**Product:** four-wheeled, radio-driven cargo ground robot

**Who needs it and why**
- Forestry, farm and rescue crews carry crates over ground that vans can't cross. Dealers in field equipment will sell it.
- Crews repair it themselves, with hand tools and a welder.

**Volume and cost**
- 200 a year
- Build cost below €9,000; tooling below €5,000 in total

**Load**
- 150 kg, in crates or bulky goods
- Flat load area of at least 1,200 x 550 mm, no higher than 550 mm
- Crates held in on all sides, at least 200 mm high

**Size and mass**
- Fits a van: at most 1,650 mm long, 1,300 mm wide and 1,400 mm high, ready to drive
- At most 300 kg empty

**Driving**
- At least 5 km/h on the level
- Climbs 15 degrees of soil, laden
- Turns round on a track 2.1 m wide
- At least 160 mm of ground clearance
- 48 V battery supply, 2 kW of drive power
- One hour at full power

**Control and safety**
- Driven by radio, with a forward camera picture
- A stop control on each side, placed to ISO 13850 (at least 600 mm high)
- Stops, and holds on 15 degrees, if power or radio fails
- Can be towed on its wheels when dead

**Environment**
- Rain, mud and summer days of 35 °C; IP54
- People lean on it: 300 N, up or down, on any outer edge

**Must fit**
- The wheels that dealers stock: tractor tyre 600 mm in diameter and 166 mm wide on a 13 inch rim, wheel disc 50 mm inboard of the tyre's middle, four M12 x 1.5 studs on a 98 mm circle, 58.5 mm spigot, 60 degree seats

**Design reasoning**

**What the ground asks of the wheels**

I size everything for the heaviest machine allowed: 300 kg plus 150 kg, or 4.4 kN. On soil I take a rolling resistance of 0.11. Climbing 15 degrees then takes 4.4 x (0.259 + 0.106) = 1.6 kN. If only one axle drives and it leads up the slope, it carries less than half the weight, and at a friction of 0.7 pulls under 1.5 kN. So all four wheels drive.

**Turning in 2.1 m**

With car steering at 35 degrees, an 875 mm wheelbase turns about a point 1.25 m away, and the outer wheels sweep a circle over 3.6 m wide. Skid steering turns on the spot within 1.9 m and needs no links or joints, which also serves the price.

Its cost is torque. The tyres scrub sideways, and each side needs friction x half the weight x 0.3 m x 437.5/664, which is 305 N m at a friction of 0.7. A wheelbase of 1,050 mm, the most that the length limit allows, would need 336 N m. I keep 875 mm, with a track of 1,001 mm.

**One motor a side**

Four hub motors would remove the chains. But when a wheel hangs over a rut, its partner must do the whole side's work, so each motor would need the full 305 N m. One gearmotor a side, chained to both wheels, gives all its torque to whichever wheel grips, and halves the motors and controllers to buy.

The motor gives 6.4 N m at 3,000 rpm. Through 28:1 planetary and 2:1 chain at 85%, that is 304 N m a side, with 450 N m at the current limit. A single-stage drive straight from the gearbox would exceed its 260 N m rating. With the 14 to 28 tooth chain, the gearbox gives about 160 N m, or 240 at the peak. Peak chain pull is 450 / 0.085 = 5.3 kN, against the gearbox's 8 kN radial rating.

Each gearmotor with its brake is 375 mm long behind its mounting face, and the inner rails are 416 mm apart, so two can't lie in line. One crosses the hull on each side of the batteries. The left drive is the right one turned half round, with the same parts.

**Chains that stay tight**

The motor plate slides on slots, pushed by a jack screw, to tension the drive chain. The chain between the axles has fixed centres, so a plain idler wheel presses its top run down. It takes up about 42 mm, more than the 38 mm of a pair of links, which can then come out. At the end of its slots, under peak pull, the idler carries 6.3 kN. It is therefore held at both ends, by the rail and by a cheek on a 30 x 20 x 3 tube strut.

**Axles and bearings**

Each S355 axle is 35 mm in diameter and runs in two flange bearings 172 mm apart. In a spin, wheel load and side force bend it by 126 + 175 = 301 N m at the shoulder, or 77 MPa; with one wheel hanging, about twice that. The notch at the shoulder, torsion and fatigue come on top, and must be worked out before release. The outer bearing's spigot centres a lip seal that runs on a hardened sleeve. Grub screws lock the axle, and a circlip keeps it in if they slacken.

**A trough closed by its deck**

A ladder frame with a separate tub needs two structures. I weld one trough from 2 mm S235 sheet, with 4 mm S355 inner rails that carry the inner bearings and the motors. Aluminium would be lighter, but the 300 kg allow steel, which is cheaper and which crews can weld.

An open trough twists, so the 1.5 mm deck closes it. Ten M8 bolts at 25 N m clamp about 15.6 kN each, steel on steel, which holds 2.3 kN by friction; I estimate a need of 1.2 kN with one wheel lifted. Steel lugs as thick as the squeezed gasket, 4 mm, keep the foam out of this joint. The robot must not be driven with its deck off or loose.

**Bed, fenders and masts**

Five 20 mm tube ribs pass the load to the inner rails. Beyond the last rib at each end, a 30 x 10 mm steel strip under the deck fills the gap to the cross member. The railing is of the same tube. Each side wall and fender is one bent sheet, welded to the posts and braced by four flat stays. The antennas stand in PVC tubes above the load. At 1,236 mm the masts need no fold.

**Power, heat and leads**

Two 25.6 V, 60 Ah packs lie in series between the motors. The controllers limit them to 50 A, which gives 72 minutes. The motors then share 2 kW, with rated torque up to half speed.

About 770 W of heat stay in the sealed hull. Two fans drive the air over its skin. I estimate a rise of 22 K by the time the packs are flat.

Power cables run along the hull's middle and signal leads beside the right inner rail, clipped to the battery straps.

**Stopping and towing**

An 8 N m spring-applied brake on each motor gives 8 x 56 = 448 N m a side, or 3.0 kN at the tyres. Both stop buttons and a watchdog relay feed the brakes and the main contactor, so losing any of them stops the robot. For towing, a knob in each hull side releases a brake and stays set. Two eyes take the rope, by 2 tonne shackles. Crews will also winch it out of bogs and drag it braked, and an eye that breaks under a taut rope can strike someone. Dragging it braked up 15 degrees, on tyres that grip, takes 3.0 / 0.85 + 1.6 = 5.1 kN, which may all fall on one eye; an M10 eye bolt, pulled 50 degrees off its shank, bears 1.1 kN. For a robot sunk to its hull I take a drag of twice its weight, so winching it up the same slope with its brakes on takes 8.8 + 1.1 + 3.5 = 13.4 kN.

Each eye is therefore an 8 mm plate, welded to the raked end over 110 mm, in line with an inner rail. With all of that pull on one eye, straight along the hull, the rail's edge behind it bears about 45 MPa. A rope 15 degrees to the side brings it to its yield, 355 MPa, if the skin takes no share; a bridle with 1 m legs on both eyes keeps it to about 150 MPa, as long as the rope pulls in line with the hull. Past 12 degrees to the side, one leg hangs slack and one eye bears it all again. So winching needs the bridle and a straight pull. Shackles, bridle and a warning at the eyes aren't in the model yet. Crews may still pull askew, so a gusset behind each eye must be worked out. The pull of a real bog is to be tested.

**Making 200 a year**

The tooling limit rules out press dies and moulds. Sheet parts are laser-cut and bent, frame members are sawn tube, and only axles, wheel and sprocket hubs, seal carriers, idler stubs and spacers, strap posts and drain bosses are turned or bored. The electronics box, mast caps and camera housing are printed in ASA. Motors, bearings, chains, packs, controllers and switchgear are catalogue parts.

**Building and opening it**

1. Weld and paint hull, deck and railing.
2. Fit seal carriers and outer bearings, then pass each axle through its sprockets and add the inner bearing.
3. Fit idlers, gearmotors and chains, then electrics and batteries.
4. Bolt on deck and railing, raise the masts, and fit the wheels.

For service, ten bolts and four plugs free the deck, which lifts off with bed and masts.

**Check against the brief**

- Volume: not shown; no dies are needed, but the hours for 200 a year must be worked out. Build cost and tooling: not costed, which must be done before release; skid steering, two motors, plain steel, catalogue drives and printed boxes serve them.
- Payload, 150 kg: met at rest with the load on two ribs, at about 130 MPa in each; to be tested with the jolts of rough ground. The ribs yield at 1.8 times this load, so the jolts must be worked out too, and the ribs' wall thickened if need be. Dense loads should not stand on one, nor on the bare sheet beyond the end strips. The brief's 1,200 mm run 120 mm past the last rib at each end, where a full crate may stand. The strip there passes its load to the cross member, which has three times a rib's section modulus and bears half the load at about 43 MPa. On the last 40 mm, past the strip, that half on a 440 mm skid bends the sheet to about 125 MPa.
- Load area: met, 1,328 x 608 mm between the bolts' washers, 470 mm high.
- Crates held in: met, 240 mm high. The ends have openings of 207 x 200 mm, so loose goods need a crate.
- Size: met, 1,493 x 1,167 x 1,236 mm over bumper, tyres and mast.
- Empty mass: estimated at 243 kg, though a sum piece by piece comes nearer 275; met on either, to be weighed.
- Speed: met, 53.6 rpm x 1.885 m = 6.1 km/h.
- 15 degrees laden: met, 2.0 kN rated against 1.6 kN, at reduced speed.
- Turning: met, within 1.9 m. At the mass limit a spin uses all the rated torque; the peak covers a friction of 1.0.
- Ground clearance: 185 mm under the drain plugs; 15 mm of tyre squash leaves 170 mm, met if the squash, still to be measured, stays below 25 mm.
- 48 V and 2 kW: met. One hour: met, about 70 minutes once brakes, contactor and fans take their share.
- Radio and camera: receiver, camera and video transmitter are on board; the operator's handset and screen are not part of this design, so this stays open until they are chosen. Range to be tested.
- Stop controls: 615 mm high on both sides, but not shown to be met, because 15 mm of tyre squash uses up the margin. The stations must be raised, with the fenders close above them, then tested laden.
- Holding on 15 degrees: met, 3.0 kN against 1.1 kN. Stopping on radio loss: to be tested.
- Towing: provided, with the brakes released. Up 15 degrees a bridle puts about 0.8 kN on each eye, far below the 13.4 kN that one is sized for; the gears' drag comes on top, so this is to be tested.
- IP54: to be tested. 35 °C: to be tested; the packs would sit in air at about 57 °C. LiFePO4 usually bears 60 °C, so the sun's heat, not counted here, must be worked out, and the cooling changed if it passes that.
- 300 N on edges: to be tested. The stays hold it, but the lip outside them and the 467 mm of fender between them may bend. Their stress must be worked out first; a hemmed lip or more stays would stiffen them.
- Stock wheels: met, the hub is cut to their pattern.
- Repair by crews: bolted units and weldable steel serve it; to be tried with hand tools.

design.py (build123d, millimetres) builds the pieces and their assembly, and ends with product, the parts list, where each made piece names the folder of its shop programs. Its other words: bodies: what moves as one, the first standing still; joins: how the copies of a body hold; joints: a tree, each at 0 in the pose drawn; stops: copies that meet at the end of a range; couples: gears, screws, belts and cables; followers: pushed along until they touch; rolls: how it runs on the floor; cables: drawn only; order: each copy with the way it comes from, and how far; show: about six seconds of the product at work; along: threaded on before the wire is fixed; carries: the load of its use; yearly: how many are made in a year; spec: the ratings, loads, sizes and flows of such a product; drives: what moves each axis; tools: tool points with their payload. Part 1 of 5:

FILE: design.py
"""Four-wheeled skid-steer cargo robot: a welded hull with two chain drives, a bolted deck and a railed bed with fenders."""
import math

from build123d import *


# ---- Running gear
AXLE_Z = 300
WHEELBASE = 875
TYRE_D, TYRE_W = 600, 166
TYRE_LUGS = 18  # a side
TYRE_SECTION = [(183, 75), (222, 81), (258, 72), (272, 42), (277, 0)]  # radius, half width: rim flange, widest, shoulder, crown
TYRE_CAVITY = [(183, 62), (222, 72), (251, 65), (263, 38), (268, 0)]
# A lug's stations: across the tread, degrees behind its nose, length along the tread at its top and root, height lost to the crown, radius of its root.
LUG_STATIONS = [(-10, 0.8, 10, 30, 1, 272), (-3, 1.8, 28, 46, 0, 272), (18, 7.3, 26, 42, 0.5, 271), (48, 12.3, 22, 38, 3, 260), (76, 15.8, 21, 38, 7, 226), (TYRE_W / 2, 16.5, 21, 32, 10, 254)]
TREAD_NOSES = (5, 15, 9, 5)
BEAD_R, BEAD_W = 164.7, 69.85  # rim 5.5J x 13: bead seat radius, half width between the flanges
RIM_T, DISC_T = 2.5, 3.5
RIM_SECTION = [(182, 80), (182, 74.5), (176, BEAD_W), (BEAD_R, BEAD_W), (163.5, 48), (159, 43), (159, 22), (155, 17), (155, -4), (143, -14), (143, -38), (162, -48),
               (BEAD_R, -BEAD_W), (176, -BEAD_W), (182, -74.5), (182, -80)]
RIM_OFFSET = 50  # the disc lies this far inboard of the tyre's middle
DISC_SECTION = [(29.3, -RIM_OFFSET), (72, -RIM_OFFSET), (88, -58), (124, -42), (141, -34), (141, -18)]
DISC_VENTS, DISC_VENT_D, DISC_VENT_R = 8, 24, 106
VALVE_AT, VALVE_D, VALVE_L = (168, -32), 8, 52
WHEEL_TURN = -20
STUD_CIRCLE, STUD_HOLE, STUD_L = 98, 12.5, 32  # car hub 4 x 98, studs M12 x 1.5
SEAT_ANGLE, SEAT_HOLE, SEAT_RISE, SEAT_D = 60, 14.5, 3, 30  # the rim's raised cone seats
WHEEL_NUT = (19, 16)  # flats, height
HUB_D, HUB_T, HUB_SPIGOT_D, HUB_SPIGOT_L = 126, 12, 58.5, 12
AXLE_D, JOURNAL_D, JOURNAL_L = 35, 34.98, 230  # 35 h7
COLLAR_D, COLLAR_L = 45, 52
PILOT_D, PILOT_L, PILOT_PLAY = 40, 20, 0.1
RELIEF_W, RELIEF_DEPTH, RELIEF_R, RELIEF_RAMP = 4, 0.4, 1, 15  # grinding relief DIN 509 E 1 x 0.4
CENTRE_HOLE_D = 6
CIRCLIP, CIRCLIP_GROOVE = (1.5, 3.9, 5.6), (33, 1.6)  # DIN 471 35 x 1.5: thickness, back, lugs; diameter, width
CIRCLIP_GRIP = 0.2  # free, its bore is 0.8 under the groove's floor; drawn so far into it
END_PLAY = 1  # either side of the inner bearing, for the scatter of the welded hull
AXLE_SPACER = (42, 3)  # tube: diameter, wall
LEAD_IN = 1
AXLE_KEY = (10, 8, 100, 5)  # DIN 6885 A: width, height, length, depth in the shaft
PINION_KEY = (10, 8, 50, 5)  # DIN 6885 B
BRAKE_KEY = (6, 6, 20, 3.5)  # DIN 6885 A
KEY_TOP_PLAY = 0.3

# ---- Flange bearing units, UCF207 inside and the piloted UCFC207 outside, and lip seal 40 x 52 x 7
UCF_SIDE, UCF_BOLTS, UCF_FLANGE, UCF_HEIGHT, UCF_HUB, UCF_HOLE = 117, 92, 16, 34, 90, 14
UCF_MIDDLE, UCF_SEAT, UCF_OUTER_W = 19, 72, 20
UCF_RING_D, UCF_RING_FROM, UCF_RING_TO, UCF_GRUB_Z = 46.1, 1.5, 44.4, 37.4
UCF_GRUB_TURNS = (60, -60)  # either side of the keyway
UCFC_D, UCFC_BOLTS, UCFC_FLANGE, UCFC_HEIGHT, UCFC_MIDDLE = 135, 77.8, 9, 26, 11
UCFC_SPIGOT, UCFC_SPIGOT_L, SPIGOT_PLAY = 90, 11, 0.05  # 90 H8/h8
SEAL_D, SEAL_W = 52, 7
TRACK_D, TRACK_L = 40, 20  # the hardened sleeve under the seal, IR 35 x 40 x 20
CARRIER_SIDE, CARRIER_T, CARRIER_RECESS, CARRIER_SEAT, CARRIER_BORE = 106, 15, 5.5, 13, 44
AXLE_HOLE, SPIGOT_HOLE = 50, 90.5
DOUBLER_SIDE, DOUBLER_T = 130, 4

# ---- Hull
HULL_L, HULL_W, HULL_BOTTOM = 1420, 700, 200
HULL_T, HULL_FLANGE, RELIEF_SLOT = 2, 25, 2
NOSE_Z, RAKE = 390, 40
DECK_Z, SKIRT = 470, 36
DECK_T = 1.5
GASKET_T, GASKET_GAP, GASKET_W, GASKET_INSET = 6, 4, 10, 5  # soft foam, free and squeezed: the bolts draw the deck down on lugs as thick as the gap
HULL_TOP = DECK_Z - DECK_T - GASKET_GAP
FOOT_Y = HULL_L / 2 - (NOSE_Z - HULL_BOTTOM) / math.tan(math.radians(RAKE))
FLOOR_Z, INNER_FOOT_Y = HULL_BOTTOM + HULL_T, FOOT_Y - HULL_T * math.tan(math.radians(RAKE / 2))
SKIRT_PLAY = 2.5  # a side
DECK_W, DECK_L = HULL_W + 2 * (SKIRT_PLAY + DECK_T), HULL_L + 10
DECK_BOLT_INSET, DECK_BOLT_HOLE, DECK_BOLT_XS, DECK_BOLT_YS = 34, 11, (-230, 0, 230), (-115, 115)  # upright, just inside the railing
HULL_LUG, HULL_LUG_LAP, DECK_WASHER = 30, 9, (24, 2)  # washer ISO 7093 M8
BEAM, BEAM_WALL = 30, 2  # cross members
TUBE, TUBE_WALL, TUBE_CORNER = 20, 1.5, 2  # railing, deck ribs and straps
CROSS_Y, CROSS_TOP = 545, 458.5  # strips of 10 mm flat fill the gap between cross members and deck
RIB_L, RIBS, RIB_PITCH = 620, 5, 235
RIB_YS = [RIB_PITCH * (k - RIBS // 2) for k in range(RIBS)]
RAIL_X, RAIL_T = 208, 4  # inboard face of the inner bearing rails
RAIL_TOP = DECK_Z - DECK_T - TUBE
RAIL_L = 1160
RAIL_WINDOWS = [(-347, 320, 44, 176), (-240, 398, 70, 50), (-78, 310, 124, 156), (78, 320, 124, 176), (345, 290, 48, 116),  # y, z, width, height
                *[(way * y, z, w, h) for way in (-1, 1) for y, z, w, h in ((WHEELBASE / 2, 397, 110, 46), (538, 350, 50, 120))]]
LIMBER = 14  # the rails' corners are cut off so that water runs to the drains
EYE_X, EYE_DOWN = RAIL_X + RAIL_T / 2, 225  # across, in line with the inner rail, and down the rake from the nose
EYE_L, EYE_T, EYE_AT, EYE_R, EYE_HOLE = 110, 8, (-30, 26), 22, 18  # the hole takes a shackle's 16 mm pin; a level rope pulls through the middle of the weld
TAB_T, NOTCH_PLAY, CORNER_GAP = 4, 0.4, 0.3
DRAIN_THREAD = (12, 1.5)
DRAIN_AT, DRAIN_BOSS_D, DRAIN_BOSS_H, DRAIN_HOLE = (180, 320), 30, 10, 14
PLATE, PLATE_T, PLATE_Y, PLATE_STUDS = (310, 190), 8, 383, (286, 166)  # equipment plates on the floor
POWER_WINDOW = (56, 150)  # under the electronics box
PANEL_Z = 412  # height of the switches and sockets in the far end and the sides
CHARGE_X, ISOLATOR_X, CAMERA_SOCKET_X = -160, -85, 280
BUMPER_L, BUMPER_Y, BUMPER_Z, BRACKET_XS, BRACKET_H = 660, 745, 365, (-320, 0, 320), 40  # it stands ahead of the tyres and of all that is on the far end
SWITCH_HOLE, CHARGE_HOLE, GLAND_HOLE, CAMERA_HOLE, SIDE_HOLE = 22.3, 20.2, 12.2, 10.2, 12.8
RAIL_GROMMET, FENDER_GROMMET, GROMMET_BORE = 12, 16, 6  # holes that pass an SMA and a TNC plug
LOOM_GROMMET, LOOM_BORE, STOP_SOCKET_HOLE = 18, 13, 16.2  # the stop buttons' leads
CLEARANCE = {3: 3.4, 4: 4.5, 5: 5.5, 6: 6.6, 8: 9, 10: 11, 12: 13.5}

# ---- Bed
BED_L, BED_W, BED_TOP = 1420, 700, 710
POST_L = BED_TOP - DECK_Z - 2 * TUBE
BAYS = 3  # openings in each end and each side
POST_YS = [(BED_L - TUBE) * (k / BAYS - 0.5) for k in range(BAYS + 1)]
POST_XS = [(BED_W - TUBE) * (k / BAYS - 0.5) for k in range(1, BAYS)]
LUG_YS, LUG_W = (-660, -170, 170, 660), 50
LUG_SLOT, SHIM_T, SHIM_W = (13, 7), 1.5, 24  # the railing clears each lug by a shim, picked from 0.5 to 3 to fill the gap
SLEEVE_D, SLEEVE_WALL, SLEEVE_HOLE = 12, 1.5, 12.2  # it keeps a bolt from crushing a tube
SLEEVE_L = TUBE - TUBE_WALL
PANEL_T, PANEL_BEND, SHEET_CORNER = 1.5, 3, 3
PANEL_FOOT, PANEL_TOP = 488, 655
FENDER_W, FENDER_SLOPE, LIP_W, LIP_SLOPE = 185, 18, 35, 25
STAY_W, STAY_T, STAY_FOOT, STAY_BEND = 16, 3, 15, 4.5
STAY_L = (BED_TOP - STAY_T - PANEL_TOP) / math.tan(math.radians(FENDER_SLOPE))

# ---- Masts
SOCKET_D, SOCKET_WALL, SOCKET_TOP = 40, 3.5, 750
SOCKET_SCREW, SOCKET_SCREW_L, SOCKET_SCREW_ZS = 4, 5, (695, 735)  # set screws press each mast against the far wall of its socket
MAST_D, MAST_WALL, MAST_TOP = 32, 2.4, 1172
MAST_X, MAST_Y = BED_W / 2 + SOCKET_D / 2, SOCKET_WALL - (SOCKET_D - MAST_D) / 2
MAST_SEAT = PANEL_TOP + SOCKET_D / 2 * math.tan(math.radians(FENDER_SLOPE))  # the fender's height under the mast's axis
MAST_FOOT = round(MAST_SEAT + MAST_D / 2 * math.tan(math.radians(FENDER_SLOPE)), 1)
CAP_D, CAP_H, CAP_TOP = 42, 32, 4
POLE_SOCKET_D, POLE_SOCKET_WALL, POLE_SOCKET_L = 34, 4, 80
POLE_D, POLE_WALL, POLE_L = 25, 1.5, 475
POLE_SOCKET_AT = (BED_W / 2 - TUBE - POLE_SOCKET_D / 2, BED_L / 2 - TUBE - POLE_SOCKET_D / 2)
POLE_AT = (POLE_SOCKET_AT[0] + (POLE_SOCKET_D - POLE_D) / 2 - POLE_SOCKET_WALL, POLE_SOCKET_AT[1])
POLE_FOOT, POLE_SCREW_ZS = BED_TOP - POLE_SOCKET_L, (20, 55)
POLE_PIN, POLE_PIN_L, POLE_SOCKET_TAIL = 4, 35, 10  # the pole stands on a pin across its socket
TIE_W, TIE_T, TIE_HEAD, TIE_ZS, LEAD_GAP = 4.8, 1.3, (8, 5.6, 7.9), (636, 870, 950), 0.3  # cable ties on socket and pole
RADOME_WALL, RADOME_FOOT, RADOME_TOP = 3.4, 1080, 1236
ANTENNA_D, CONTROL_ANTENNA_L, VIDEO_ANTENNA_L = 10, 200, 100
HOUSING, HOUSING_Z, HOUSING_X = (50, 32, 62), 1000, -10
CAMERA, CAMERA_X, LENS_D = (17.6, 29, 39.6), -23.5, 12
HOUSING_LID, HOUSING_LID_X, HOUSING_SCREW_ZS = (30, 2), -19.5, (15, 47)
LID_SCREW_X, LID_SCREW_ZS, PIGTAIL_WAY = -15, (5.5, 56.5), 8
PIGTAIL_HOLE, LEAD_HOLE, HOUSING_PILOT = 6, 5.5, 2.7

# ---- Cargo
CRATE, CRATE_AT = (440, 785, 230), (33, 97)
CRATE_BOARD, CLEAT_W, CLEAT_T, BATTEN_W, BATTEN_T, BATTEN_Y, ROPE_D = 16, 85, 18, 26, 13, 250, 20
HASP, HASP_T, NAIL_D, NAILS = (80, 22, 75), 2, 6, (50, 75)  # strap on the lid, width, drop; the nails' pitches

# ---- Chains 12B-1 and sprockets
PITCH, ROLLER, TOOTH_W = 19.05, 12.07, 11.1
CHAIN_INNER, CHAIN_LINK_W, CHAIN_PIN, CHAIN_W, CHAIN_PLATE, CHAIN_WAIST, CHAIN_PLATE_T = 11.68, 15.62, 5.72, 22.7, 16.13, 12.9, 1.8
PINION_TEETH, DRIVE_TEETH, LINK_TEETH = 14, 28, 22
PINION_HUB, PINION_L, END_WASHER = 60, 52, (44, 4)
IDLER_D, IDLER_BORE, IDLER_RING, IDLER_OUTER, IDLER_W = 70, 17, 26.5, 47, 14  # a plain wheel on a bearing 6303: it runs on the rollers, between the plates
DRIVE_LINKS, DRIVE_CENTRES, LINK_LINKS = 44, 214.9, 114
DRIVE_PLANE, LINK_PLANE = 240, 296
MOTOR_Y = WHEELBASE / 2 - DRIVE_CENTRES
IDLER_Y, IDLER_RISE, IDLER_TRAVEL = -300, 83.4, (8, 100)  # it presses the top run down, and takes up 42 of chain: more than a pair of links
IDLER_SLOT_Z, IDLER_SLOT = AXLE_Z + sum(IDLER_TRAVEL) / 2, IDLER_TRAVEL[1] - IDLER_TRAVEL[0]
INSERT_X = HULL_W / 2 + UCFC_MIDDLE - UCF_MIDDLE  # both housings take the same insert bearing
SHOULDER_X, TRACK_X = INSERT_X + UCF_RING_TO, INSERT_X + UCF_RING_FROM - TRACK_L
HUB_X = SHOULDER_X + COLLAR_L + HUB_T
GROOVE_X = RAIL_X - UCF_RING_TO - END_PLAY - CIRCLIP_GROOVE[1]
STUB_D, STUB_BORE, SPACER_T = 23, 10.5, 8
BOSS_D, BOSS_SEAT, BOSS_X = 60, 55, RAIL_X - UCF_RING_FROM + END_PLAY + SPACER_T  # the sprockets' hub fills the axle between its bearings
BOSS_L, BOSS_SCREW_Z = TRACK_X - BOSS_X, (DRIVE_PLANE + LINK_PLANE) / 2 - BOSS_X
KEYWAY_END = BOSS_X + (BOSS_L + AXLE_KEY[2]) / 2 - SHOULDER_X
STUB_L = LINK_PLANE - IDLER_W / 2 - RAIL_X - RAIL_T
CHEEK_X, CHEEK_W, CHEEK_FOOT = LINK_PLANE + IDLER_W / 2 + SPACER_T, 60, 292
STRUT_L, STRUT_Z = HULL_W / 2 - HULL_T - RAIL_X, CROSS_TOP - TUBE / 2
STRUT_W, STRUT_WALL = 30, 3  # tube 30 x 20 x 3, laid flat

# ---- Gearmotor 48 V 2 kW, 28:1, its brake and its fan
GEAR_RATIO = 28
GEARBOX_D, GEARBOX_L, ADAPTER_L, MOTOR_SIDE, MOTOR_L = 115, 100, 25, 110, 200
GEARBOX_SPIGOT, GEARBOX_SPIGOT_L, GEARBOX_CIRCLE = 80, 4, 100
OUTPUT_D, OUTPUT_L, OUTPUT_NECK, OUTPUT_TAP, ROTOR_SHAFT_D = 32, 63, 40, 28, 19
MOTOR_BACK = -(GEARBOX_L + ADAPTER_L + MOTOR_L)
PHASE_SOCKET, PHASE_PLUG = (-22, -145, 24, 12), (28, 40)  # across, along, diameter, height; the angled plug's diameter and arm
HALL_PLUG = (24, -200, 15, 20)
BRAKE_D, BRAKE_L, BRAKE_CIRCLE, BRAKE_FLANGE, BRAKE_DISC, BRAKE_PLATE, BRAKE_GAP = 103, 49.8, 90, 7, 7, 6, 0.2
BRAKE_HUB, BRAKE_PLUG_Z, BRAKE_PLUG_R = 30, BRAKE_L + 5, 46
LEVER_Z, LEVER_R, LEVER_LEAN, LEVER_PIN, YOKE, TONGUE = 30, 120, 20, 6, (54, 3, 12), (28, 4)  # hand release: the yoke's radius, wall and width; the tongue's width and thickness
RELEASE_Y, RELEASE_Z = LEVER_R * math.sin(math.radians(LEVER_LEAN)) - MOTOR_Y, AXLE_Z + LEVER_R * math.cos(math.radians(LEVER_LEAN))
RELEASE_ROD, RELEASE_TRAVEL, KNOB, KNOB_HUB, KNOB_BORE = 225, 16, (40, 26), (14, 13), 14  # M8 rod; star knob DIN 6336
MOTOR_PLATE, MOTOR_PLATE_T = ((-60, -62), (98, 90)), 6  # opposite corners, from the gearbox's axis toward the driven axle and up
MOTOR_BOLTS, MOTOR_TRAVEL = [(72, -45), (72, 30), (30, 75), (-40, 75)], (-3, 9)  # the travel, away from the axle, takes up 2% of wear
EAR_X, EAR_W, EAR_H, EAR_BEND = 114, 30, 36, 8
JACK_LUG, JACK_REACH, JACK_GAP, JACK_L = (36, 24, 8), 24, 6, 35  # the screw that tensions the drive chain: its lug, its height over the rail, the gap to the ear, its length
MOTOR_WINDOW = (104, 110)
GEARBOX_X = RAIL_X - MOTOR_PLATE_T
REST_X, REST_W = -80, 56
FAN, FAN_T, FAN_SCREWS, FAN_BORE, FAN_HUB, FAN_FLANGE, FAN_BLADES = 120, 25, 105, 115.6, 42, 4, 7

# ---- Batteries
PACK, PACK_GAP, TERMINAL_Y, TERMINAL_H = (195, 295, 150), 16, 125, 8
HANDLE, HANDLE_T = (150, 25, 12), 2  # the pack's own carrying strap
TRAY, TRAY_WALL, TRAY_WINDOW = (400, 300), 30, (170, 270)
PACK_X, PACK_Z = (PACK[0] + PACK_GAP) / 2, FLOOR_Z + HULL_T
STRAP_L, STRAP_Y, PAD_L, PAD_T, PAD_GAP = 390, 50, 176, 6, 4  # the foam pads: free and squeezed
STRAP_POST_D, STRAP_POST_L, STRAP_POST_TAP = 12, PACK[2] + PAD_GAP, 14
STRAP_Z = PACK_Z + STRAP_POST_L
POWER_D, PHASE_D, LOOM_D, SIGNAL_D, WIRE_D, BUNDLE_D = 10, 16, 6, 5, 3, 13  # cables
PLUS_LANE, MINUS_LANE, PHASE_LANE, SIGNAL_LANE = -22, 22, GEARBOX_X + PHASE_SOCKET[1], 181  # where they cross the straps
CLIPS = [(PLUS_LANE, POWER_D, -1), (MINUS_LANE, POWER_D, 1), (PHASE_LANE, PHASE_D, 1), (SIGNAL_LANE, BUNDLE_D, -1)]  # lane, bore, side of the screw
CLIP_WALL, CLIP_REACH, CLIP_FOOT, CLIP_PILOT = 2.3, 8, 1.8, 3.9
POWER_Z, PHASE_Z, BUNDLE_Z = [STRAP_Z + TUBE + CLIP_WALL + bore / 2 for bore in (POWER_D, PHASE_D, BUNDLE_D)]

# ---- Electrics
PLATE_Z = FLOOR_Z + PLATE_T
FOOT_T = 5  # mounting feet of the bought units
CONTROLLER, CONTROLLER_X, CONTROLLER_SCREWS = (110, 170, 45), 70, (90, 158)
CONTROLLER_PLUS, CONTROLLER_MINUS = (25, 55), (-25, 20)
CONTROLLER_PLUGS = {"phases": (12, -15, 28), "hall": (-30, -22, 15), "bus out": (-15, -58, 14), "bus in": (15, -58, 14)}
PLUG_H = 18
BAR_W, BAR_T, BAR_SLEEVE, SHRINK_WALL = 20, 2, (-45, 58), 0.8
FUSE_AT, FUSE_STUDS, FUSE_SEAT, FUSE_SCREWS, FUSE_BLADE = (-117, 350), 51, 24, 94, 1
CHARGE_FUSE_AT, CHARGE_FUSE, CHARGE_FUSE_SCREWS = (FUSE_AT[0], 442), (20, 28, 38), 40
CONVERTER_FUSE_AT = (5, 400)
CONTACTOR_AT, CONTACTOR_D, CONTACTOR_SEAT, CONTACTOR_STUDS, CONTACTOR_SCREWS, COIL_PLUG = (-55, 440), 56, 62, 27, 68, (23, 23, 52)
CONVERTER_AT, CONVERTER, CONVERTER_SCREWS = (-55, 335), (74, 60, 32), 74
CONVERTER_WAYS, CONVERTER_ROW = {"plus": -27, "charge": -15, "minus": -3, "fans": 10, "out": 23}, -20
ISOLATOR, ISOLATOR_STUDS = (54, 36, 40), 28
ISOLATOR_NECK, ISOLATOR_WING = 10, (46, 14, 7)
STOP_Y, STOP_Z = -70, 615  # a stop station on each side wall, between the wheels and sheltered by the fender; ISO 13850 asks 600 at least
STATION, STATION_BASE, STATION_WALL, STATION_STUDS, STATION_STUD_L = (68, 53), 27, 2.5, [(-20, 27), (20, -27)], 12
STOP_HEAD, STOP_HEIGHT, STOP_STROKE, STOP_COLLAR, STOP_GUARD, STOP_CONTACTS = (40, 19), 39, 5, (29.5, 11), (64, 30), 30
CHARGE_DEPTH, CHARGE_PINS = 13.5, 11
# Circular connectors: the socket's panel thread, tail, flange, its height, and mating thread; the plug's body, height of its bend, and arm.
CAMERA_SOCKET, CAMERA_PLUG = (10, 12, 13, 3, 8), (12.5, 15.5, 24)
STOP_SOCKET, STOP_PLUG = (16, 14, 20, 4, 12), (18, 22, 32)
SMA_THREAD, SMA_HOLE, SMA_FLATS, SMA_OUT, SMA_TAIL, SMA_PLUG = 6.35, 6.6, 8, 8, 11, (4, 22)  # 1/4-36; the socket's ends and the plug's, from the wall's outer face
TNC_SOCKET, TNC_MATE, TNC_PLUG = (12.7, 16, 3, 16), (11.1, 14), (14.5, 6, 32)  # panel thread, flats, their height, tail; thread 7/16-28, its end; nut, from, to
BREATHER_THREAD = (12.5, 1.27)  # PG7
STUD_H, BOOT_D, BOOT_H = 14, 22, 16  # M8 terminal studs and their caps
LUG_T, LUG_BARREL, LUG_AXIS, LUG_OFFSET = 2, 12, 6.2, 18  # cable lugs for 25 mm2
LUG_START, LUG_FLOOR, LUG_END = 13, 20, 32
RING_T, RING_AXIS, RING_END = 0.8, 2.4, 21
BOX, BOX_WALL, BOX_AT = (120, 150, 40), 3, (85, 408)
BUFFER_D, BUFFER_H, BUFFERS = 15, 15, (80, 110)
BOX_Z = PLATE_Z + BUFFER_H
LID_SCREWS, BOX_GASKET_T, BOX_GASKET_GAP, SPOT_FACE = (105, 135), 3, 2, 0.5
GLAND_XS, GLAND_Z, GLAND_BORE = (-39, -13, 13, 39), 17, 6.5
BOARD, BOARD_SCREWS, BOARD_Z = (104, 84, 1.6), (94, 24), 11
INSERT_HOLE, INSERT_L = 4, 4
HEADER, HEADER_PINS, HEADER_PITCH, BOARD_PLUG_L = (1.4, 9.2, 7.25), 8, 3.81, 9  # Phoenix MC 1,5: body (width beyond its poles), pins behind its mouth, pitch
RECEIVER, RECEIVER_PINS = (18, 24, 9), 21  # radio module: body, pins behind the board's edge

# ---- Standard fasteners, by thread
COARSE = {3: 0.5, 4: 0.7, 5: 0.8, 6: 1, 8: 1.25, 10: 1.5, 12: 1.75}
FLANGE_BOLT = {6: (10, 6.6, 14.2, 1.1), 8: (13, 8.1, 18, 1.2), 10: (15, 9.2, 22.3, 1.5), 12: (16, 11.5, 26.6, 1.8)}  # DIN 6921: flats, height, flange, its edge
FLANGE_NUT = {6: (10, 6, 14.2, 1.1), 8: (13, 8, 17.9, 1.2), 10: (15, 10, 21.8, 1.5)}  # DIN 6923
WELD_NUT = {8: (14, 6.5, 10.5, 0.9), 12: (19, 10, 14.8, 1.4)}  # DIN 929: flats, height over all, hole for its centring collar, the collar's height
HEX_NUT, SEALING_NUT, HEX_HEAD = {4: (7, 5), 8: (13, 6.8)}, (13, 8), (13, 5.3)  # flats, height
BUTTON_HEAD = (14, 4.4, 5)  # ISO 7380 M8: head, height, key
CAP_SCREW = {5: (8.5, 4), 10: (16, 8), 12: (18, 10)}  # ISO 4762: head, key
PAN_HEAD = {2.9: (5.5, 2.4), 3: (5.6, 2.4), 3.5: (6.6, 2.9), 4: (8, 3.1), 4.8: (9.1, 4), 5.5: (10.4, 4.5)}
CLINCH_STUD_L, DRAIN_RING_T, GLAND_THREAD, GLAND_H = 18, 1.5, 8, 22
SPROCKET_SCREW_L, GRUB_L = 10, 6


UP = (Align.CENTER, Align.CENTER, Align.MIN)
DOWN = (Align.CENTER, Align.CENTER, Align.MAX)


def polar(length, degrees):
    return Vector(length * math.cos(math.radians(degrees)), length * math.sin(math.radians(degrees)))


def bent_section(points, thickness, radius):
    """The section of bent sheet: one face runs through the points, the metal lies to their left, and each bend has the inside radius."""
    line = [Vector(p) for p in points]
    ways = [(b - a).normalized() for a, b in zip(line, line[1:])]
    left = [Vector(-w.Y, w.X) for w in ways]
    other = [p + (a + b) * thickness / (1 + a.dot(b)) for p, a, b in zip(line, left[:1] + left, left + left[-1:])]
    with BuildSketch() as section:
        with BuildLine():
            Polyline(*line, *other[::-1], close=True)
        make_face()
        for here, there, before, after in zip(line[1:], other[1:], ways, ways[1:]):
            outside, inside = (here, there) if before.cross(after).Z > 0 else (there, here)
            fillet(section.vertices().sort_by_distance(outside)[0], radius + thickness)
            fillet(section.vertices().sort_by_distance(inside)[0], radius)
    return section.sketch


def turned(*points):
    """A solid of revolution about z through (radius, z) points."""
    with BuildPart() as body:
        with BuildSketch(Plane.XZ):
            with BuildLine():
                Polyline(*points, close=True)
            make_face()
        revolve(axis=Axis.Z)
    return body.part


def box_tube(width, height, wall, length):
    """Along z, about its middle."""
    with BuildPart() as tube:
        with BuildSketch():
            RectangleRounded(width, height, wall * TUBE_CORNER / TUBE_WALL)
            RectangleRounded(width - 2 * wall, height - 2 * wall, wall * TUBE_CORNER / TUBE_WALL - wall, mode=Mode.SUBTRACT)
        extrude(amount=length / 2, both=True)
    return tube.part


def square_tube(side, wall, length):
    return box_tube(side, side, wall, length)


def round_tube(d, wall, length):
    with BuildPart() as tube:
        with BuildSketch():
            Circle(d / 2)
            Circle(d / 2 - wall, mode=Mode.SUBTRACT)
        extrude(amount=length)
    return tube.part


def washer(bore, d, thickness):
    return round_tube(d, (d - bore) / 2, thickness)


def grid(size, at=(0, 0)):
    return [(at[0] + a * size[0] / 2, at[1] + b * size[1] / 2) for a in (-1, 1) for b in (-1, 1)]


def bearing_holes(way, bolts, hole):
    """The way through for the axle or the spigot, and the holes at a flange bearing's four bolts."""
    with BuildSketch() as holes:
        Circle(way / 2)
        with GridLocations(bolts, bolts, 2, 2):
            Circle(hole / 2)
    return holes.sketch


def on_rake(x):
    """The near end's raked face at an eye, z pointing out of the hull."""
    down = polar(EYE_DOWN, -RAKE)
    out = polar(1, 270 - RAKE)
    return Location(Plane((x, down.X - HULL_L / 2, NOSE_Z + down.Y), x_dir=(0, down.X, down.Y), z_dir=(0, out.X, out.Y)))


def on_far_end(x):
    """The far end's upright face, z pointing out of the hull."""
    return Location(Plane((x, HULL_L / 2, PANEL_Z), x_dir=(1, 0, 0), z_dir=(0, 1, 0)))


HULL_OUTLINE = [(-HULL_L / 2, HULL_TOP), (-HULL_L / 2, NOSE_Z), (-FOOT_Y, HULL_BOTTOM), (FOOT_Y, HULL_BOTTOM), (HULL_L / 2, NOSE_Z), (HULL_L / 2, HULL_TOP)]
PLATE_FIXINGS = grid(PLATE_STUDS, (0, -PLATE_Y)) + grid(PLATE_STUDS, (0, PLATE_Y))
DRAINS = [(DRAIN_AT[0], DRAIN_AT[1]), (-DRAIN_AT[0], -DRAIN_AT[1])]
DECK_BOLTS = [Rot(0, 0, turn + half) * Pos(across / 2 - DECK_BOLT_INSET, at)  # +x points at the nearest wall
              for half in (0, 180) for turn, across, row in ((0, HULL_W, DECK_BOLT_YS), (90, HULL_L, DECK_BOLT_XS)) for at in row]


# ---- Hull
def make_hull_bottom():
    lip = HULL_L / 2 - HULL_FLANGE
    with BuildPart() as bottom:
        with BuildSketch(Plane.YZ):
            add(bent_section([(-lip, HULL_TOP), *HULL_OUTLINE, (lip, HULL_TOP)], HULL_T, HULL_T))
        extrude(amount=HULL_W / 2 - HULL_T, both=True)
        for x, d in ((CHARGE_X, CHARGE_HOLE), (ISOLATOR_X, SWITCH_HOLE), (CAMERA_SOCKET_X, CAMERA_HOLE)):
            with Locations(on_far_end(x)):
                Cylinder(d / 2, 4 * HULL_T, mode=Mode.SUBTRACT)
        with Locations(*[(x, y, HULL_BOTTOM) for x, y in DRAINS]):
            Cylinder(DRAIN_HOLE / 2, 4 * HULL_T, mode=Mode.SUBTRACT)
        with Locations(*[(x, y, HULL_BOTTOM) for x, y in PLATE_FIXINGS]):  # M6 clinch studs
            Cylinder(6 / 2, 4 * HULL_T, mode=Mode.SUBTRACT)
    return bottom.part


def make_hull_side():
    """x runs along the hull, y up from the ground, and the outer face lies on z = 0."""
    half, bend = HULL_L / 2 - HULL_FLANGE - CORNER_GAP, 2 * HULL_T
    with BuildPart() as side:
        with BuildSketch() as wall:
            Polygon(*HULL_OUTLINE, align=None)
            fillet(wall.vertices(), bend)
            with Locations((0, HULL_TOP)):
                Rectangle(2 * half, 2 * bend, mode=Mode.SUBTRACT)
                with GridLocations(2 * half + RELIEF_SLOT, 0, 2, 1):  # bend reliefs: welded shut and ground flush, but drawn open
                    SlotOverall(2 * (bend + RELIEF_SLOT), RELIEF_SLOT, rotation=90, mode=Mode.SUBTRACT)
            with Locations((-WHEELBASE / 2, AXLE_Z), (WHEELBASE / 2, AXLE_Z)):
                add(bearing_holes(SPIGOT_HOLE, UCFC_BOLTS, CLEARANCE[12]), mode=Mode.SUBTRACT)
            with Locations((RELEASE_Y, RELEASE_Z)):  # the brake release's weld nut
                Circle(WELD_NUT[8][2] / 2, mode=Mode.SUBTRACT)
            with Locations((STOP_Y, PANEL_Z)):
                Circle(STOP_SOCKET_HOLE / 2, mode=Mode.SUBTRACT)
            with Locations((0, PANEL_Z)):  # antenna socket on the right, breather on the left
                Circle(SIDE_HOLE / 2, mode=Mode.SUBTRACT)
        extrude(amount=-HULL_T)
        with BuildSketch(Plane.YZ):
            add(bent_section([(HULL_TOP, -HULL_FLANGE), (HULL_TOP, 0), (HULL_TOP - 2 * bend, 0)], HULL_T, HULL_T))
        extrude(amount=half, both=True)
    return side.part


def make_doubler():
    """About the axle. It stands on the floor and on the rake, which rises toward +x."""
    half, floor, foot = DOUBLER_SIDE / 2, FLOOR_Z - AXLE_Z, INNER_FOOT_Y - WHEELBASE / 2
    with BuildPart() as doubler:
        with BuildSketch() as outline:
            Polygon((-half, half), (-half, floor), (foot, floor), (half, floor + (half - foot) * math.tan(math.radians(RAKE))), (half, half), align=None)
            fillet(outline.vertices(), 15)
            add(bearing_holes(SPIGOT_HOLE, UCFC_BOLTS, CLEARANCE[12]), mode=Mode.SUBTRACT)
        extrude(amount=DOUBLER_T)
    return doubler.part


def make_inner_rail():
    """x runs along the hull, y up from the ground, and the inboard face lies on z = 0."""
    end, foot = RAIL_L / 2, INNER_FOOT_Y
    nose = FLOOR_Z + (end - foot) * math.tan(math.radians(RAKE))
    with BuildPart() as rail:
        with BuildSketch() as outline:
            Polygon((-end, RAIL_TOP), (-end, nose), (-foot, FLOOR_Z), (foot, FLOOR_Z), (end, nose), (end, RAIL_TOP), align=None)
            chamfer(outline.vertices().group_by(Axis.Y)[0], LIMBER)
            fillet(outline.vertices().group_by(Axis.Y)[-1], 8)
            with Locations((-CROSS_Y, CROSS_TOP - BEAM / 2), (CROSS_Y, CROSS_TOP - BEAM / 2)):
                Rectangle(BEAM + NOTCH_PLAY, BEAM, mode=Mode.SUBTRACT)
            with Locations((IDLER_Y, STRUT_Z)):
                Rectangle(STRUT_W + NOTCH_PLAY, TUBE, mode=Mode.SUBTRACT)
            with Locations((-WHEELBASE / 2, AXLE_Z), (WHEELBASE / 2, AXLE_Z)):
                add(bearing_holes(AXLE_HOLE, UCF_BOLTS, WELD_NUT[12][2]), mode=Mode.SUBTRACT)
            with Locations((MOTOR_Y - sum(MOTOR_TRAVEL) / 2, AXLE_Z)):
                RectangleRounded(*MOTOR_WINDOW, 8, mode=Mode.SUBTRACT)
            with Locations(*[(MOTOR_Y + y, AXLE_Z + z) for y, z in MOTOR_BOLTS]):
                Circle(WELD_NUT[12][2] / 2, mode=Mode.SUBTRACT)
            with Locations((-MOTOR_Y, AXLE_Z)):  # the fan faces the other side's motor
                Circle(FAN_BORE / 2, mode=Mode.SUBTRACT)
                with GridLocations(FAN_SCREWS, FAN_SCREWS, 2, 2):
                    Circle(6 / 2, mode=Mode.SUBTRACT)
            with Locations((RELEASE_Y, RELEASE_Z)):  # it guides the release rod
                Circle(CLEARANCE[10] / 2, mode=Mode.SUBTRACT)
            with Locations((STOP_Y, PANEL_Z)):
                Circle(LOOM_GROMMET / 2, mode=Mode.SUBTRACT)
            with Locations((IDLER_Y, IDLER_SLOT_Z)):
                SlotCenterToCenter(IDLER_SLOT, CLEARANCE[10], rotation=90, mode=Mode.SUBTRACT)
            for y, z, width, height in RAIL_WINDOWS:
                with Locations((y, z)):
                    RectangleRounded(width, height, 20, mode=Mode.SUBTRACT)
            with Locations((0, PANEL_Z)):
                Circle(RAIL_GROMMET / 2, mode=Mode.SUBTRACT)
        extrude(amount=RAIL_T)
    return rail.part


def make_cross_member():
    return square_tube(BEAM, BEAM_WALL, HULL_W - 2 * HULL_T)


def make_idler_strut():
    """It ties the inner rail to the hull's side, and carries the cheek."""
    return box_tube(STRUT_W, TUBE, STRUT_WALL, STRUT_L)


def make_idler_cheek():
    """It hangs from the strut by its fork and holds the idler's outer end. y is the height above the ground."""
    with BuildPart() as cheek:
        with BuildSketch() as outline:
            with Locations((0, CHEEK_FOOT)):
                Rectangle(CHEEK_W, CROSS_TOP - CHEEK_FOOT, align=(Align.CENTER, Align.MIN))
            fillet(outline.vertices(), 5)
            with Locations((0, STRUT_Z)):
                Rectangle(STRUT_W + NOTCH_PLAY, TUBE, mode=Mode.SUBTRACT)
            with Locations((0, IDLER_SLOT_Z)):
                SlotCenterToCenter(IDLER_SLOT, CLEARANCE[10], rotation=90, mode=Mode.SUBTRACT)
        extrude(amount=TAB_T)
    return cheek.part


def make_motor_rest():
    """The motor's flat underside slides on its top edge when the chain is tensioned."""
    with BuildPart() as rest:
        with BuildSketch() as outline:
            Rectangle(REST_W, AXLE_Z - MOTOR_SIDE / 2 - FLOOR_Z, align=(Align.CENTER, Align.MIN))
            fillet(outline.vertices().group_by(Axis.Y)[-1], 8)
        extrude(amount=TAB_T)
    return rest.part


def make_jack_lug():
    """It stands on the inner rail, which lies at +x, and is tapped M8."""
    length, width, thickness = JACK_LUG
    with BuildPart() as lug:
        with BuildSketch() as outline:
            with Locations((JACK_REACH, 0)):
                Rectangle(length, width, align=(Align.MAX, Align.CENTER))
            fillet(outline.vertices().group_by(Axis.X)[0], 8)
        extrude(amount=thickness)
        Hole(8 / 2)
    return lug.part


def make_hull_lug():
    """About its deck bolt. It laps the hull's flange, which lies at +x, and carries a weld nut underneath."""
    with BuildPart() as lug:
        with BuildSketch():
            with Locations((DECK_BOLT_INSET - HULL_FLANGE + HULL_LUG_LAP, 0)):
                RectangleRounded(HULL_LUG, HULL_LUG, 3, align=(Align.MAX, Align.CENTER))
            Circle(WELD_NUT[8][2] / 2, mode=Mode.SUBTRACT)
        extrude(amount=GASKET_GAP)
    return lug.part


def make_bumper():
    return square_tube(TUBE, TUBE_WALL, BUMPER_L)


def make_bumper_bracket():
    """About the bumper's axis, which lies in its fork; its slanted edge lies on the rake."""
    half = BRACKET_H / 2
    low, high = [HULL_L / 2 - BUMPER_Y - (NOSE_Z - BUMPER_Z - z) / math.tan(math.radians(RAKE)) for z in (-half, half)]
    with BuildPart() as bracket:
        with BuildSketch() as outline:
            Polygon((low, -half), (0, -half), (0, half), (high, half), align=None)
            fillet(outline.vertices(), 3)
            Rectangle(TUBE, TUBE + NOTCH_PLAY, mode=Mode.SUBTRACT)
        extrude(amount=TAB_T)
    return bracket.part


def make_battery_tray():
    half = TRAY[1] / 2
    with BuildPart() as tray:
        with BuildSketch(Plane.YZ):
            add(bent_section([(-half - HULL_T, TRAY_WALL), (-half - HULL_T, 0), (half + HULL_T, 0), (half + HULL_T, TRAY_WALL)], HULL_T, HULL_T))
        extrude(amount=TRAY[0] / 2, both=True)
        with BuildSketch():  # stitch-welded to the floor along these
            with GridLocations(2 * PACK_X, 0, 2, 1):
                RectangleRounded(*TRAY_WINDOW, 25)
        extrude(amount=HULL_T, mode=Mode.SUBTRACT)
    return tray.part


def make_eye_plate():
    """A towing eye. It stands on the rake, and the inner rail's weld behind it runs unbroken on both sides. x runs down the rake, y out of the hull."""
    (x, y), half = EYE_AT, EYE_L / 2
    with BuildPart() as plate:
        with BuildSketch() as outline:
            Polygon((-half, 0), (half, 0), (x + EYE_R, y + EYE_R), (x - EYE_R, y + EYE_R), align=None)
            fillet(outline.vertices().group_by(Axis.Y)[-1], 18)
            with Locations((x, y)):
                Circle(EYE_HOLE / 2, mode=Mode.SUBTRACT)
        extrude(amount=EYE_T / 2, both=True)
    return plate.part


def make_drain_boss():
    with BuildPart() as boss:
        Cylinder(DRAIN_BOSS_D / 2, DRAIN_BOSS_H, align=UP)
        chamfer(boss.edges().group_by(Axis.Z)[-1], LEAD_IN)
        Hole(DRAIN_THREAD[0] / 2)
    return boss.part


def make_hull_gasket():
    outer = (HULL_W - 2 * GASKET_INSET, HULL_L - 2 * GASKET_INSET)
    with BuildPart() as gasket:
        with BuildSketch():
            RectangleRounded(*outer, GASKET_W + 2)
            RectangleRounded(outer[0] - 2 * GASKET_W, outer[1] - 2 * GASKET_W, 2, mode=Mode.SUBTRACT)
        extrude(amount=GASKET_T)
    return gasket.part


# ---- Deck and bed
def make_deck():
    """The load floor lies on z = 0; its skirt laps over the hull."""
    bend = 2 * DECK_T
    with BuildPart() as deck:
        for plane, width, length in ((Plane.XZ, DECK_W, DECK_L), (Plane.YZ, DECK_L, DECK_W)):
            with BuildSketch(plane):
                add(bent_section([(width / 2, -SKIRT), (width / 2, 0), (-width / 2, 0), (-width / 2, -SKIRT)], DECK_T, DECK_T))
            extrude(amount=length / 2 - bend, both=True)
        fillet(deck.edges().group_by(Axis.Z)[0].group_by(SortBy.LENGTH)[0], SHEET_CORNER)
        with Locations(*DECK_BOLTS):
            Hole(DECK_BOLT_HOLE / 2, DECK_T)
    return deck.part


def make_deck_rib():
    return square_tube(TUBE, TUBE_WALL, RIB_L)


def make_deck_strip():
    """It stands on the cross member and carries the deck's end."""
    with BuildPart() as strip:
        Box(RIB_L, BEAM, DECK_Z - DECK_T - CROSS_TOP, align=UP)
    return strip.part


def make_deck_lug():
    with BuildPart() as lug:
        with BuildSketch() as outline:
            Rectangle(LUG_W, TUBE)
            fillet(outline.vertices().group_by(Axis.Y)[-1], 4)
            SlotOverall(*LUG_SLOT, mode=Mode.SUBTRACT)
        extrude(amount=TAB_T)
    return lug.part


def make_lug_shim():
    """It is slipped down over the bolt."""
    with BuildPart() as shim:
        with BuildSketch():
            RectangleRounded(SHIM_W, TUBE, 2)
            with Locations((0, -TUBE / 2)):
                SlotCenterToCenter(TUBE, CLEARANCE[6], rotation=90, mode=Mode.SUBTRACT)
        extrude(amount=SHIM_T)
    return shim.part


def make_top_rail():
    return square_tube(TUBE, TUBE_WALL, BED_L)


def make_lower_rail():
    with BuildPart() as rail:
        add(square_tube(TUBE, TUBE_WALL, BED_L))
        with Locations(*[Location((0, 0, y), (0, 90, 0)) for y in LUG_YS]):
            Hole(CLEARANCE[6] / 2)
            Cylinder(SLEEVE_HOLE / 2, TUBE, align=UP, mode=Mode.SUBTRACT)
    return rail.part


def make_sleeve():
    return round_tube(SLEEVE_D, SLEEVE_WALL, SLEEVE_L)


def make_end_rail():
    return square_tube(TUBE, TUBE_WALL, BED_W - 2 * TUBE)


def make_post():
    return square_tube(TUBE, TUBE_WALL, POST_L)


def make_left_panel():
    """Side wall and fender in one; the wall's inner face lies on x = 0, and the fender leaves it at z = 0."""
    crest = polar(FENDER_W, FENDER_SLOPE)
    with BuildPart() as panel:
        with BuildSketch(Plane.XZ):
            add(bent_section([crest + polar(LIP_W, -LIP_SLOPE), crest, (0, 0), (0, PANEL_FOOT - PANEL_TOP)], PANEL_T, PANEL_BEND))
        extrude(amount=BED_L / 2, both=True)
        fillet(panel.edges().filter_by(lambda e: e.length < 2 * PANEL_T).group_by(Axis.X)[-1], SHEET_CORNER)
        with BuildSketch(Plane.YZ):  # flush M4 clinch studs for the stop station
            with Locations(*[(STOP_Y + y, STOP_Z - PANEL_TOP + z) for y, z in STATION_STUDS]):
                Circle(4 / 2)
        extrude(amount=PANEL_T, mode=Mode.SUBTRACT)
    return panel.part


FENDER_HOLE = Location((SOCKET_D / 2, 0, MAST_SEAT - PANEL_TOP), (0, -FENDER_SLOPE, 0))


def make_right_panel():
    with BuildPart() as panel:
        add(make_left_panel())
        with Locations(FENDER_HOLE):  # the antenna lead's way, under the mast
            Cylinder(FENDER_GROMMET / 2, 4 * PANEL_T, mode=Mode.SUBTRACT)
    return panel.part


def make_stay():
    """It leaves the top rail at x = 0, its underside on z = 0, and its foot lies on the fender."""
    knee = Vector(STAY_L, 0)
    with BuildPart() as stay:
        with BuildSketch(Plane.XZ):
            add(bent_section([(0, 0), knee, knee + polar(STAY_FOOT, FENDER_SLOPE)], STAY_T, STAY_BEND))
        extrude(amount=STAY_W / 2, both=True)
    return stay.part


# ---- Masts
def make_mast_socket():
    """Its foot is mitred to the fender, which its axis meets at the origin."""
    with BuildPart() as socket:
        with Locations((0, 0, -SOCKET_D)):
            add(round_tube(SOCKET_D, SOCKET_WALL, SOCKET_TOP - MAST_SEAT + SOCKET_D))
        split(bisect_by=Plane.XY.rotated((0, -FENDER_SLOPE, 0)))
        with Locations(*[Location((0, 0, z - MAST_SEAT), (-90, 0, 0)) for z in SOCKET_SCREW_ZS]):  # tapped
            Cylinder(SOCKET_SCREW / 2, SOCKET_D, align=UP, mode=Mode.SUBTRACT)
    return socket.part


def make_mast():
    return round_tube(MAST_D, MAST_WALL, MAST_TOP - CAP_TOP - MAST_FOOT)


def make_mast_cap():
    """The tube's end meets z = 0; the boss inside holds the antenna's tip."""
    depth = CAP_H - CAP_TOP
    with BuildPart() as cap:
        with Locations((0, 0, CAP_TOP)):
            Cylinder(CAP_D / 2, CAP_H, align=DOWN)
        chamfer(cap.edges().group_by(Axis.Z)[-1], 2)
        with BuildSketch():
            Circle(MAST_D / 2 + 0.15)
            Circle(ANTENNA_D / 2 + 3, mode=Mode.SUBTRACT)
            Circle(ANTENNA_D / 2 + 0.15)
        extrude(amount=-depth, mode=Mode.SUBTRACT)
        chamfer(cap.edges().group_by(Axis.Z)[0], 0.6)
    return cap.part


def make_pole_socket():
    with BuildPart() as socket:
        with Locations((0, 0, -POLE_SOCKET_TAIL)):
            add(round_tube(POLE_SOCKET_D, POLE_SOCKET_WALL, POLE_SOCKET_L + POLE_SOCKET_TAIL))
        with Locations(Location((0, 0, -POLE_PIN / 2), (0, 90, 0))):
            Hole(POLE_PIN / 2)
        with Locations(*[Location((0, 0, z), (0, -90, 0)) for z in POLE_SCREW_ZS]):  # tapped
            Cylinder(SOCKET_SCREW / 2, POLE_SOCKET_D, align=UP, mode=Mode.SUBTRACT)
    return socket.part


def make_spring_pin():
    with BuildPart() as pin:
        with BuildSketch():
            Circle(POLE_PIN / 2)
            Circle(0.3 * POLE_PIN, mode=Mode.SUBTRACT)
            Rectangle(POLE_PIN, 0.5, align=(Align.MIN, Align.CENTER), mode=Mode.SUBTRACT)
        extrude(amount=POLE_PIN_L / 2, both=True)
    return pin.part


def make_pole():
    with BuildPart() as pole:
        add(round_tube(POLE_D, POLE_WALL, POLE_L))
        with Locations((0, 0, HOUSING_Z - POLE_FOOT)):  # behind the camera housing
            with Locations(*[Location((0, 0, z), (-90, 0, 0)) for z in HOUSING_SCREW_ZS]):
                Cylinder(HOUSING_PILOT / 2, POLE_D, align=UP, mode=Mode.SUBTRACT)
            with Locations(Location((0, 0, HOUSING[2] / 2), (0, -90, 0))):
                Cylinder(PIGTAIL_HOLE / 2, POLE_D, align=UP, mode=Mode.SUBTRACT)
    return pole.part


def make_radome():
    return round_tube(MAST_D, RADOME_WALL, RADOME_TOP - CAP_TOP - RADOME_FOOT)

def make_camera_housing():
    """It slides on the pole, whose axis is z; the camera looks along +y."""
    face = Plane.XZ.offset(-HOUSING[1] / 2)
    with BuildPart() as housing:
        with BuildSketch() as plan:
            with Locations((HOUSING_X, 0)):
                Rectangle(*HOUSING[:2])
            fillet(plan.vertices().group_by(Axis.X)[-1], 12)
            fillet(plan.vertices().sort_by_distance((-HOUSING[0], -HOUSING[1]))[0], 4)
            Circle(POLE_D / 2 + 0.2, mode=Mode.SUBTRACT)
        extrude(amount=HOUSING[2])
        chamfer(housing.edges().filter_by(GeomType.CIRCLE).filter_by(lambda e: e.is_closed), 0.5)
        with BuildSketch(face):
            with Locations((CAMERA_X, HOUSING[2] / 2)):
                Rectangle(CAMERA[0] + 0.4, CAMERA[2] + 0.4)
        extrude(amount=CAMERA[1], mode=Mode.SUBTRACT)
        with BuildSketch(face):
            with Locations(*[(LID_SCREW_X, z) for z in LID_SCREW_ZS]):
                Circle(2.3 / 2)
        extrude(amount=10, mode=Mode.SUBTRACT)
        with BuildSketch(face):
            with Locations(*[(0, z) for z in HOUSING_SCREW_ZS]):
                Circle(3.9 / 2)
        extrude(amount=HOUSING[1] / 2, mode=Mode.SUBTRACT)
        with BuildSketch():  # both leads' ways are open to the mouth, so that the camera slides in with its leads and plug on
            with Locations((CAMERA_X, HOUSING[1] / 4)):
                SlotCenterToCenter(HOUSING[1], LEAD_HOLE, rotation=90)
        extrude(amount=HOUSING[2] / 2, mode=Mode.SUBTRACT)
        with BuildSketch(face):
            with Locations((CAMERA_X + CAMERA[0] / 2, HOUSING[2] / 2)):
                SlotOverall(2 * PIGTAIL_WAY, PIGTAIL_HOLE + 1)
        extrude(amount=HOUSING[1] / 2, mode=Mode.SUBTRACT)
        with Locations(Location((0, 0, HOUSING[2] / 2), (0, -90, 0))):
            Cylinder(PIGTAIL_HOLE / 2, -CAMERA_X, align=UP, mode=Mode.SUBTRACT)
    return housing.part


def make_camera_lid():
    """About the lens."""
    with BuildPart() as lid:
        with BuildSketch():
            with Locations((HOUSING_LID_X - CAMERA_X, 0)):
                RectangleRounded(HOUSING_LID[0], HOUSING[2], 2)
            Circle(LENS_D / 2 + 0.2, mode=Mode.SUBTRACT)
            with Locations(*[(LID_SCREW_X - CAMERA_X, z - HOUSING[2] / 2) for z in LID_SCREW_ZS]):
                Circle(3.2 / 2, mode=Mode.SUBTRACT)
        extrude(amount=HOUSING_LID[1])
    return lid.part


def make_camera():
    """Its front lies on z = 0."""
    with BuildPart() as camera:
        Box(CAMERA[0], CAMERA[2], CAMERA[1], align=DOWN)
        Cylinder(LENS_D / 2, 8, align=UP)
        with Locations((0, 0, 8)):
            Cone(3, LENS_D / 2 - 1, 1, align=DOWN, mode=Mode.SUBTRACT)
    return camera.part


def make_antenna(length):
    """A sleeve dipole that hangs by its tip, with an SMA plug at its foot."""
    with BuildPart() as antenna:
        Cylinder(ANTENNA_D / 2, length - 10, align=DOWN)
        chamfer(antenna.edges(), 0.8)
        with BuildSketch(Plane.XY.offset(-length)):
            RegularPolygon(4, 6, major_radius=False)
        extrude(amount=10)
    return antenna.part


def make_cable_tie(d):
    """Drawn tight round a tube along z and the camera's lead, which lies at -y."""
    lead = (d + SIGNAL_D) / 2 + LEAD_GAP
    slope = math.degrees(math.asin((d - SIGNAL_D) / 2 / lead))
    with BuildPart() as tie:
        with BuildSketch():
            for grown, mode in ((TIE_T, Mode.ADD), (0, Mode.SUBTRACT)):
                big, small = polar(d / 2 + grown, -slope), Vector(0, -lead) + polar(SIGNAL_D / 2 + grown, -slope)
                with BuildLine():
                    ThreePointArc(big, (0, d / 2 + grown), (-big.X, big.Y))
                    ThreePointArc(small, (0, -lead - SIGNAL_D / 2 - grown), (-small.X, small.Y))
                    for way in (1, -1):
                        Line((way * big.X, big.Y), (way * small.X, small.Y))
                make_face(mode=mode)
        extrude(amount=TIE_W / 2, both=True)
        with Locations((0, d / 2 + TIE_T / 2)):
            Box(*TIE_HEAD, align=(Align.CENTER, Align.MIN, Align.CENTER))
    return tie.part


# ---- Wheels: the axle is z, outward, and the tyre's middle lies on z = 0
def casing(half, bead):
    """A tyre's section: two arcs a side through the five points of half, closed through the bead's points."""
    with BuildSketch() as section:
        with BuildLine():
            for way in (1, -1):
                side = [(r, way * w) for r, w in half]
                ThreePointArc(*side[:3])
                ThreePointArc(*side[2:])
                Polyline(side[0], *[(r, way * w) for r, w in bead], (bead[-1][0], 0))
        make_face()
    return section.sketch


def make_tyre():
    with BuildPart(mode=Mode.PRIVATE) as lug:
        for w, behind, top, root, lost, radius in LUG_STATIONS:
            with BuildSketch(Plane.XY.offset(w).rotated((0, 0, behind))):
                Polygon((radius, -root / 2), (TYRE_D / 2 - lost - 0.3, -top / 2), (TYRE_D / 2 - lost - 0.3, top / 2), (radius, root / 2), align=None)
        loft(ruled=True)
    inner_lug = mirror(lug.part, Plane.XY)
    with BuildPart() as tyre:
        with BuildSketch(Plane.XZ.rotated((0, 0, 4))):
            add(casing(TYRE_SECTION, [(176, BEAD_W), (BEAD_R + 2, BEAD_W), (BEAD_R, BEAD_W - 2)]))
        revolve(axis=Axis.Z)
        with PolarLocations(0, TYRE_LUGS):
            add(lug.part)
        with PolarLocations(0, TYRE_LUGS, start_angle=180 / TYRE_LUGS):
            add(inner_lug)
        with BuildSketch(Plane.XZ):
            add(casing(TYRE_CAVITY, [(BEAD_R - 1, BEAD_W - 16)]))
        revolve(axis=Axis.Z, mode=Mode.SUBTRACT)
    return tyre.part


VALVE = Location((VALVE_AT[0], 0, VALVE_AT[1]), (0, -135, 0))


def make_inner_tube():
    outer, inner = [casing([(r - wall * (r > 250), w - wall * (w > 0)) for r, w in TYRE_CAVITY], [(BEAD_R + wall, BEAD_W - 18 - wall)]) for wall in (0.1, 1.6)]
    with BuildPart() as tube:
        with BuildSketch(Plane.YZ):
            add(outer)
        revolve(axis=Axis.Z)
        with Locations(VALVE):
            Cylinder(VALVE_D / 2, VALVE_L, align=UP)
        with BuildSketch(Plane.YZ):
            add(inner)
        revolve(axis=Axis.Z, mode=Mode.SUBTRACT)
    return tube.part


SEAT_SLOPE = math.tan(math.radians(SEAT_ANGLE / 2))


def make_rim():
    foot, top = SEAT_D / 2, DISC_T + SEAT_RISE
    with BuildPart() as rim:
        with BuildSketch(Plane.YZ):
            add(bent_section(RIM_SECTION[::-1], RIM_T, 1.5))
            add(bent_section(DISC_SECTION, DISC_T, 5))
        revolve(axis=Axis.Z)
        with Locations((0, 0, -RIM_OFFSET)):  # each seat is pressed up off the hub, so that it springs and keeps its nut tight
            with PolarLocations(STUD_CIRCLE / 2, 4):
                add(turned((0, DISC_T), (foot, DISC_T), (foot - SEAT_RISE, top), (0, top)))
                add(turned((0, 0), (foot - 2, 0), (foot - 2 - SEAT_RISE, SEAT_RISE), (SEAT_HOLE / 2, SEAT_RISE), (SEAT_HOLE / 2 + DISC_T * SEAT_SLOPE, top), (0, top)), mode=Mode.SUBTRACT)
        with PolarLocations(DISC_VENT_R, DISC_VENTS, start_angle=180 / DISC_VENTS):
            Hole(DISC_VENT_D / 2)
        with Locations(VALVE):
            Cylinder(VALVE_D / 2 + 1, VALVE_L, align=UP, mode=Mode.SUBTRACT)
    return rim.part


def make_wheel_nut():
    """The cone's small end lies on z = 0."""
    flats, height = WHEEL_NUT
    with BuildPart() as nut:
        add(make_panel_nut(12, flats, height))
        Cone(SEAT_HOLE / 2, SEAT_HOLE / 2 + height * SEAT_SLOPE, height, align=UP, mode=Mode.INTERSECT)
    return nut.part


def make_crate():
    """A boarded box on two skids, with battens and hasps on its lid and a rope handle between the nailed cleats of each end."""
    w, l, h = CRATE
    with BuildPart() as crate:
        with Locations((0, 0, BATTEN_T)):
            Box(w, l, h - BATTEN_T, align=UP)
        chamfer(crate.edges(), 2)
        with Locations((0, 0, h - CRATE_BOARD)):  # the lid's seam
            Box(w, l, 2, mode=Mode.SUBTRACT)
            Box(w - 8, l - 8, 2)
        with Locations((0, 0, BATTEN_T + CRATE_BOARD)):
            Box(w - 2 * CRATE_BOARD, l - 2 * CRATE_BOARD, h - BATTEN_T - 2 * CRATE_BOARD - 2, align=UP, mode=Mode.SUBTRACT)
        with Locations((0, 0, BATTEN_T)):
            with GridLocations(w - CLEAT_W - 4, l + CLEAT_T, 2, 2):
                Box(CLEAT_W, CLEAT_T, h - BATTEN_T - 4, align=UP)
        with GridLocations(0, 2 * BATTEN_Y, 1, 2):
            Box(w - 4, 2 * BATTEN_W, BATTEN_T, align=UP)
            with Locations((0, 0, h)):
                Box(w - 4, BATTEN_W, BATTEN_T, align=UP)
        reach, width, drop = HASP
        with Locations(*[(w / 2, y, h + BATTEN_T + HASP_T) for y in (-BATTEN_Y, BATTEN_Y)]):  # strap, hasp and its turn button
            Box(reach, width, HASP_T, align=(Align.MAX, Align.CENTER, Align.MAX))
            Box(2 * HASP_T, width, drop, align=DOWN)
            with Locations(Location((HASP_T, 0, -BATTEN_T), (90, 0, 0))):
                Cylinder(1.5 * HASP_T, width)
            with Locations((0, 0, width - drop)):
                Box(width, 0.8 * width, 2 * HASP_T)
        with Locations(*[Location((x, y, h / 2 + BATTEN_T), (90, 0, 0)) for x, y in grid((w - CLEAT_W - 4, l + 2 * CLEAT_T))]):
            with GridLocations(*NAILS, 2, 3):
                Cylinder(NAIL_D / 2, 1.5)
        span, low = w / 2 - CLEAT_W - 2, ROPE_D / 2 + 1
        for way in (-1, 1):
            with BuildLine(Plane.XZ.offset(way * (l / 2 + ROPE_D / 2 - 2))) as rope:
                FilletPolyline((-span - 4, 0.7 * h), (ROPE_D - span, 0.55 * h), (-0.7 * span, low), (0.7 * span, low), (span - ROPE_D, 0.55 * h), (span + 4, 0.7 * h), radius=2 * ROPE_D)
            with BuildSketch(Plane(rope.line @ 0, z_dir=rope.line % 0)):
                Circle(ROPE_D / 2)
            sweep(path=rope.line)
    return crate.part
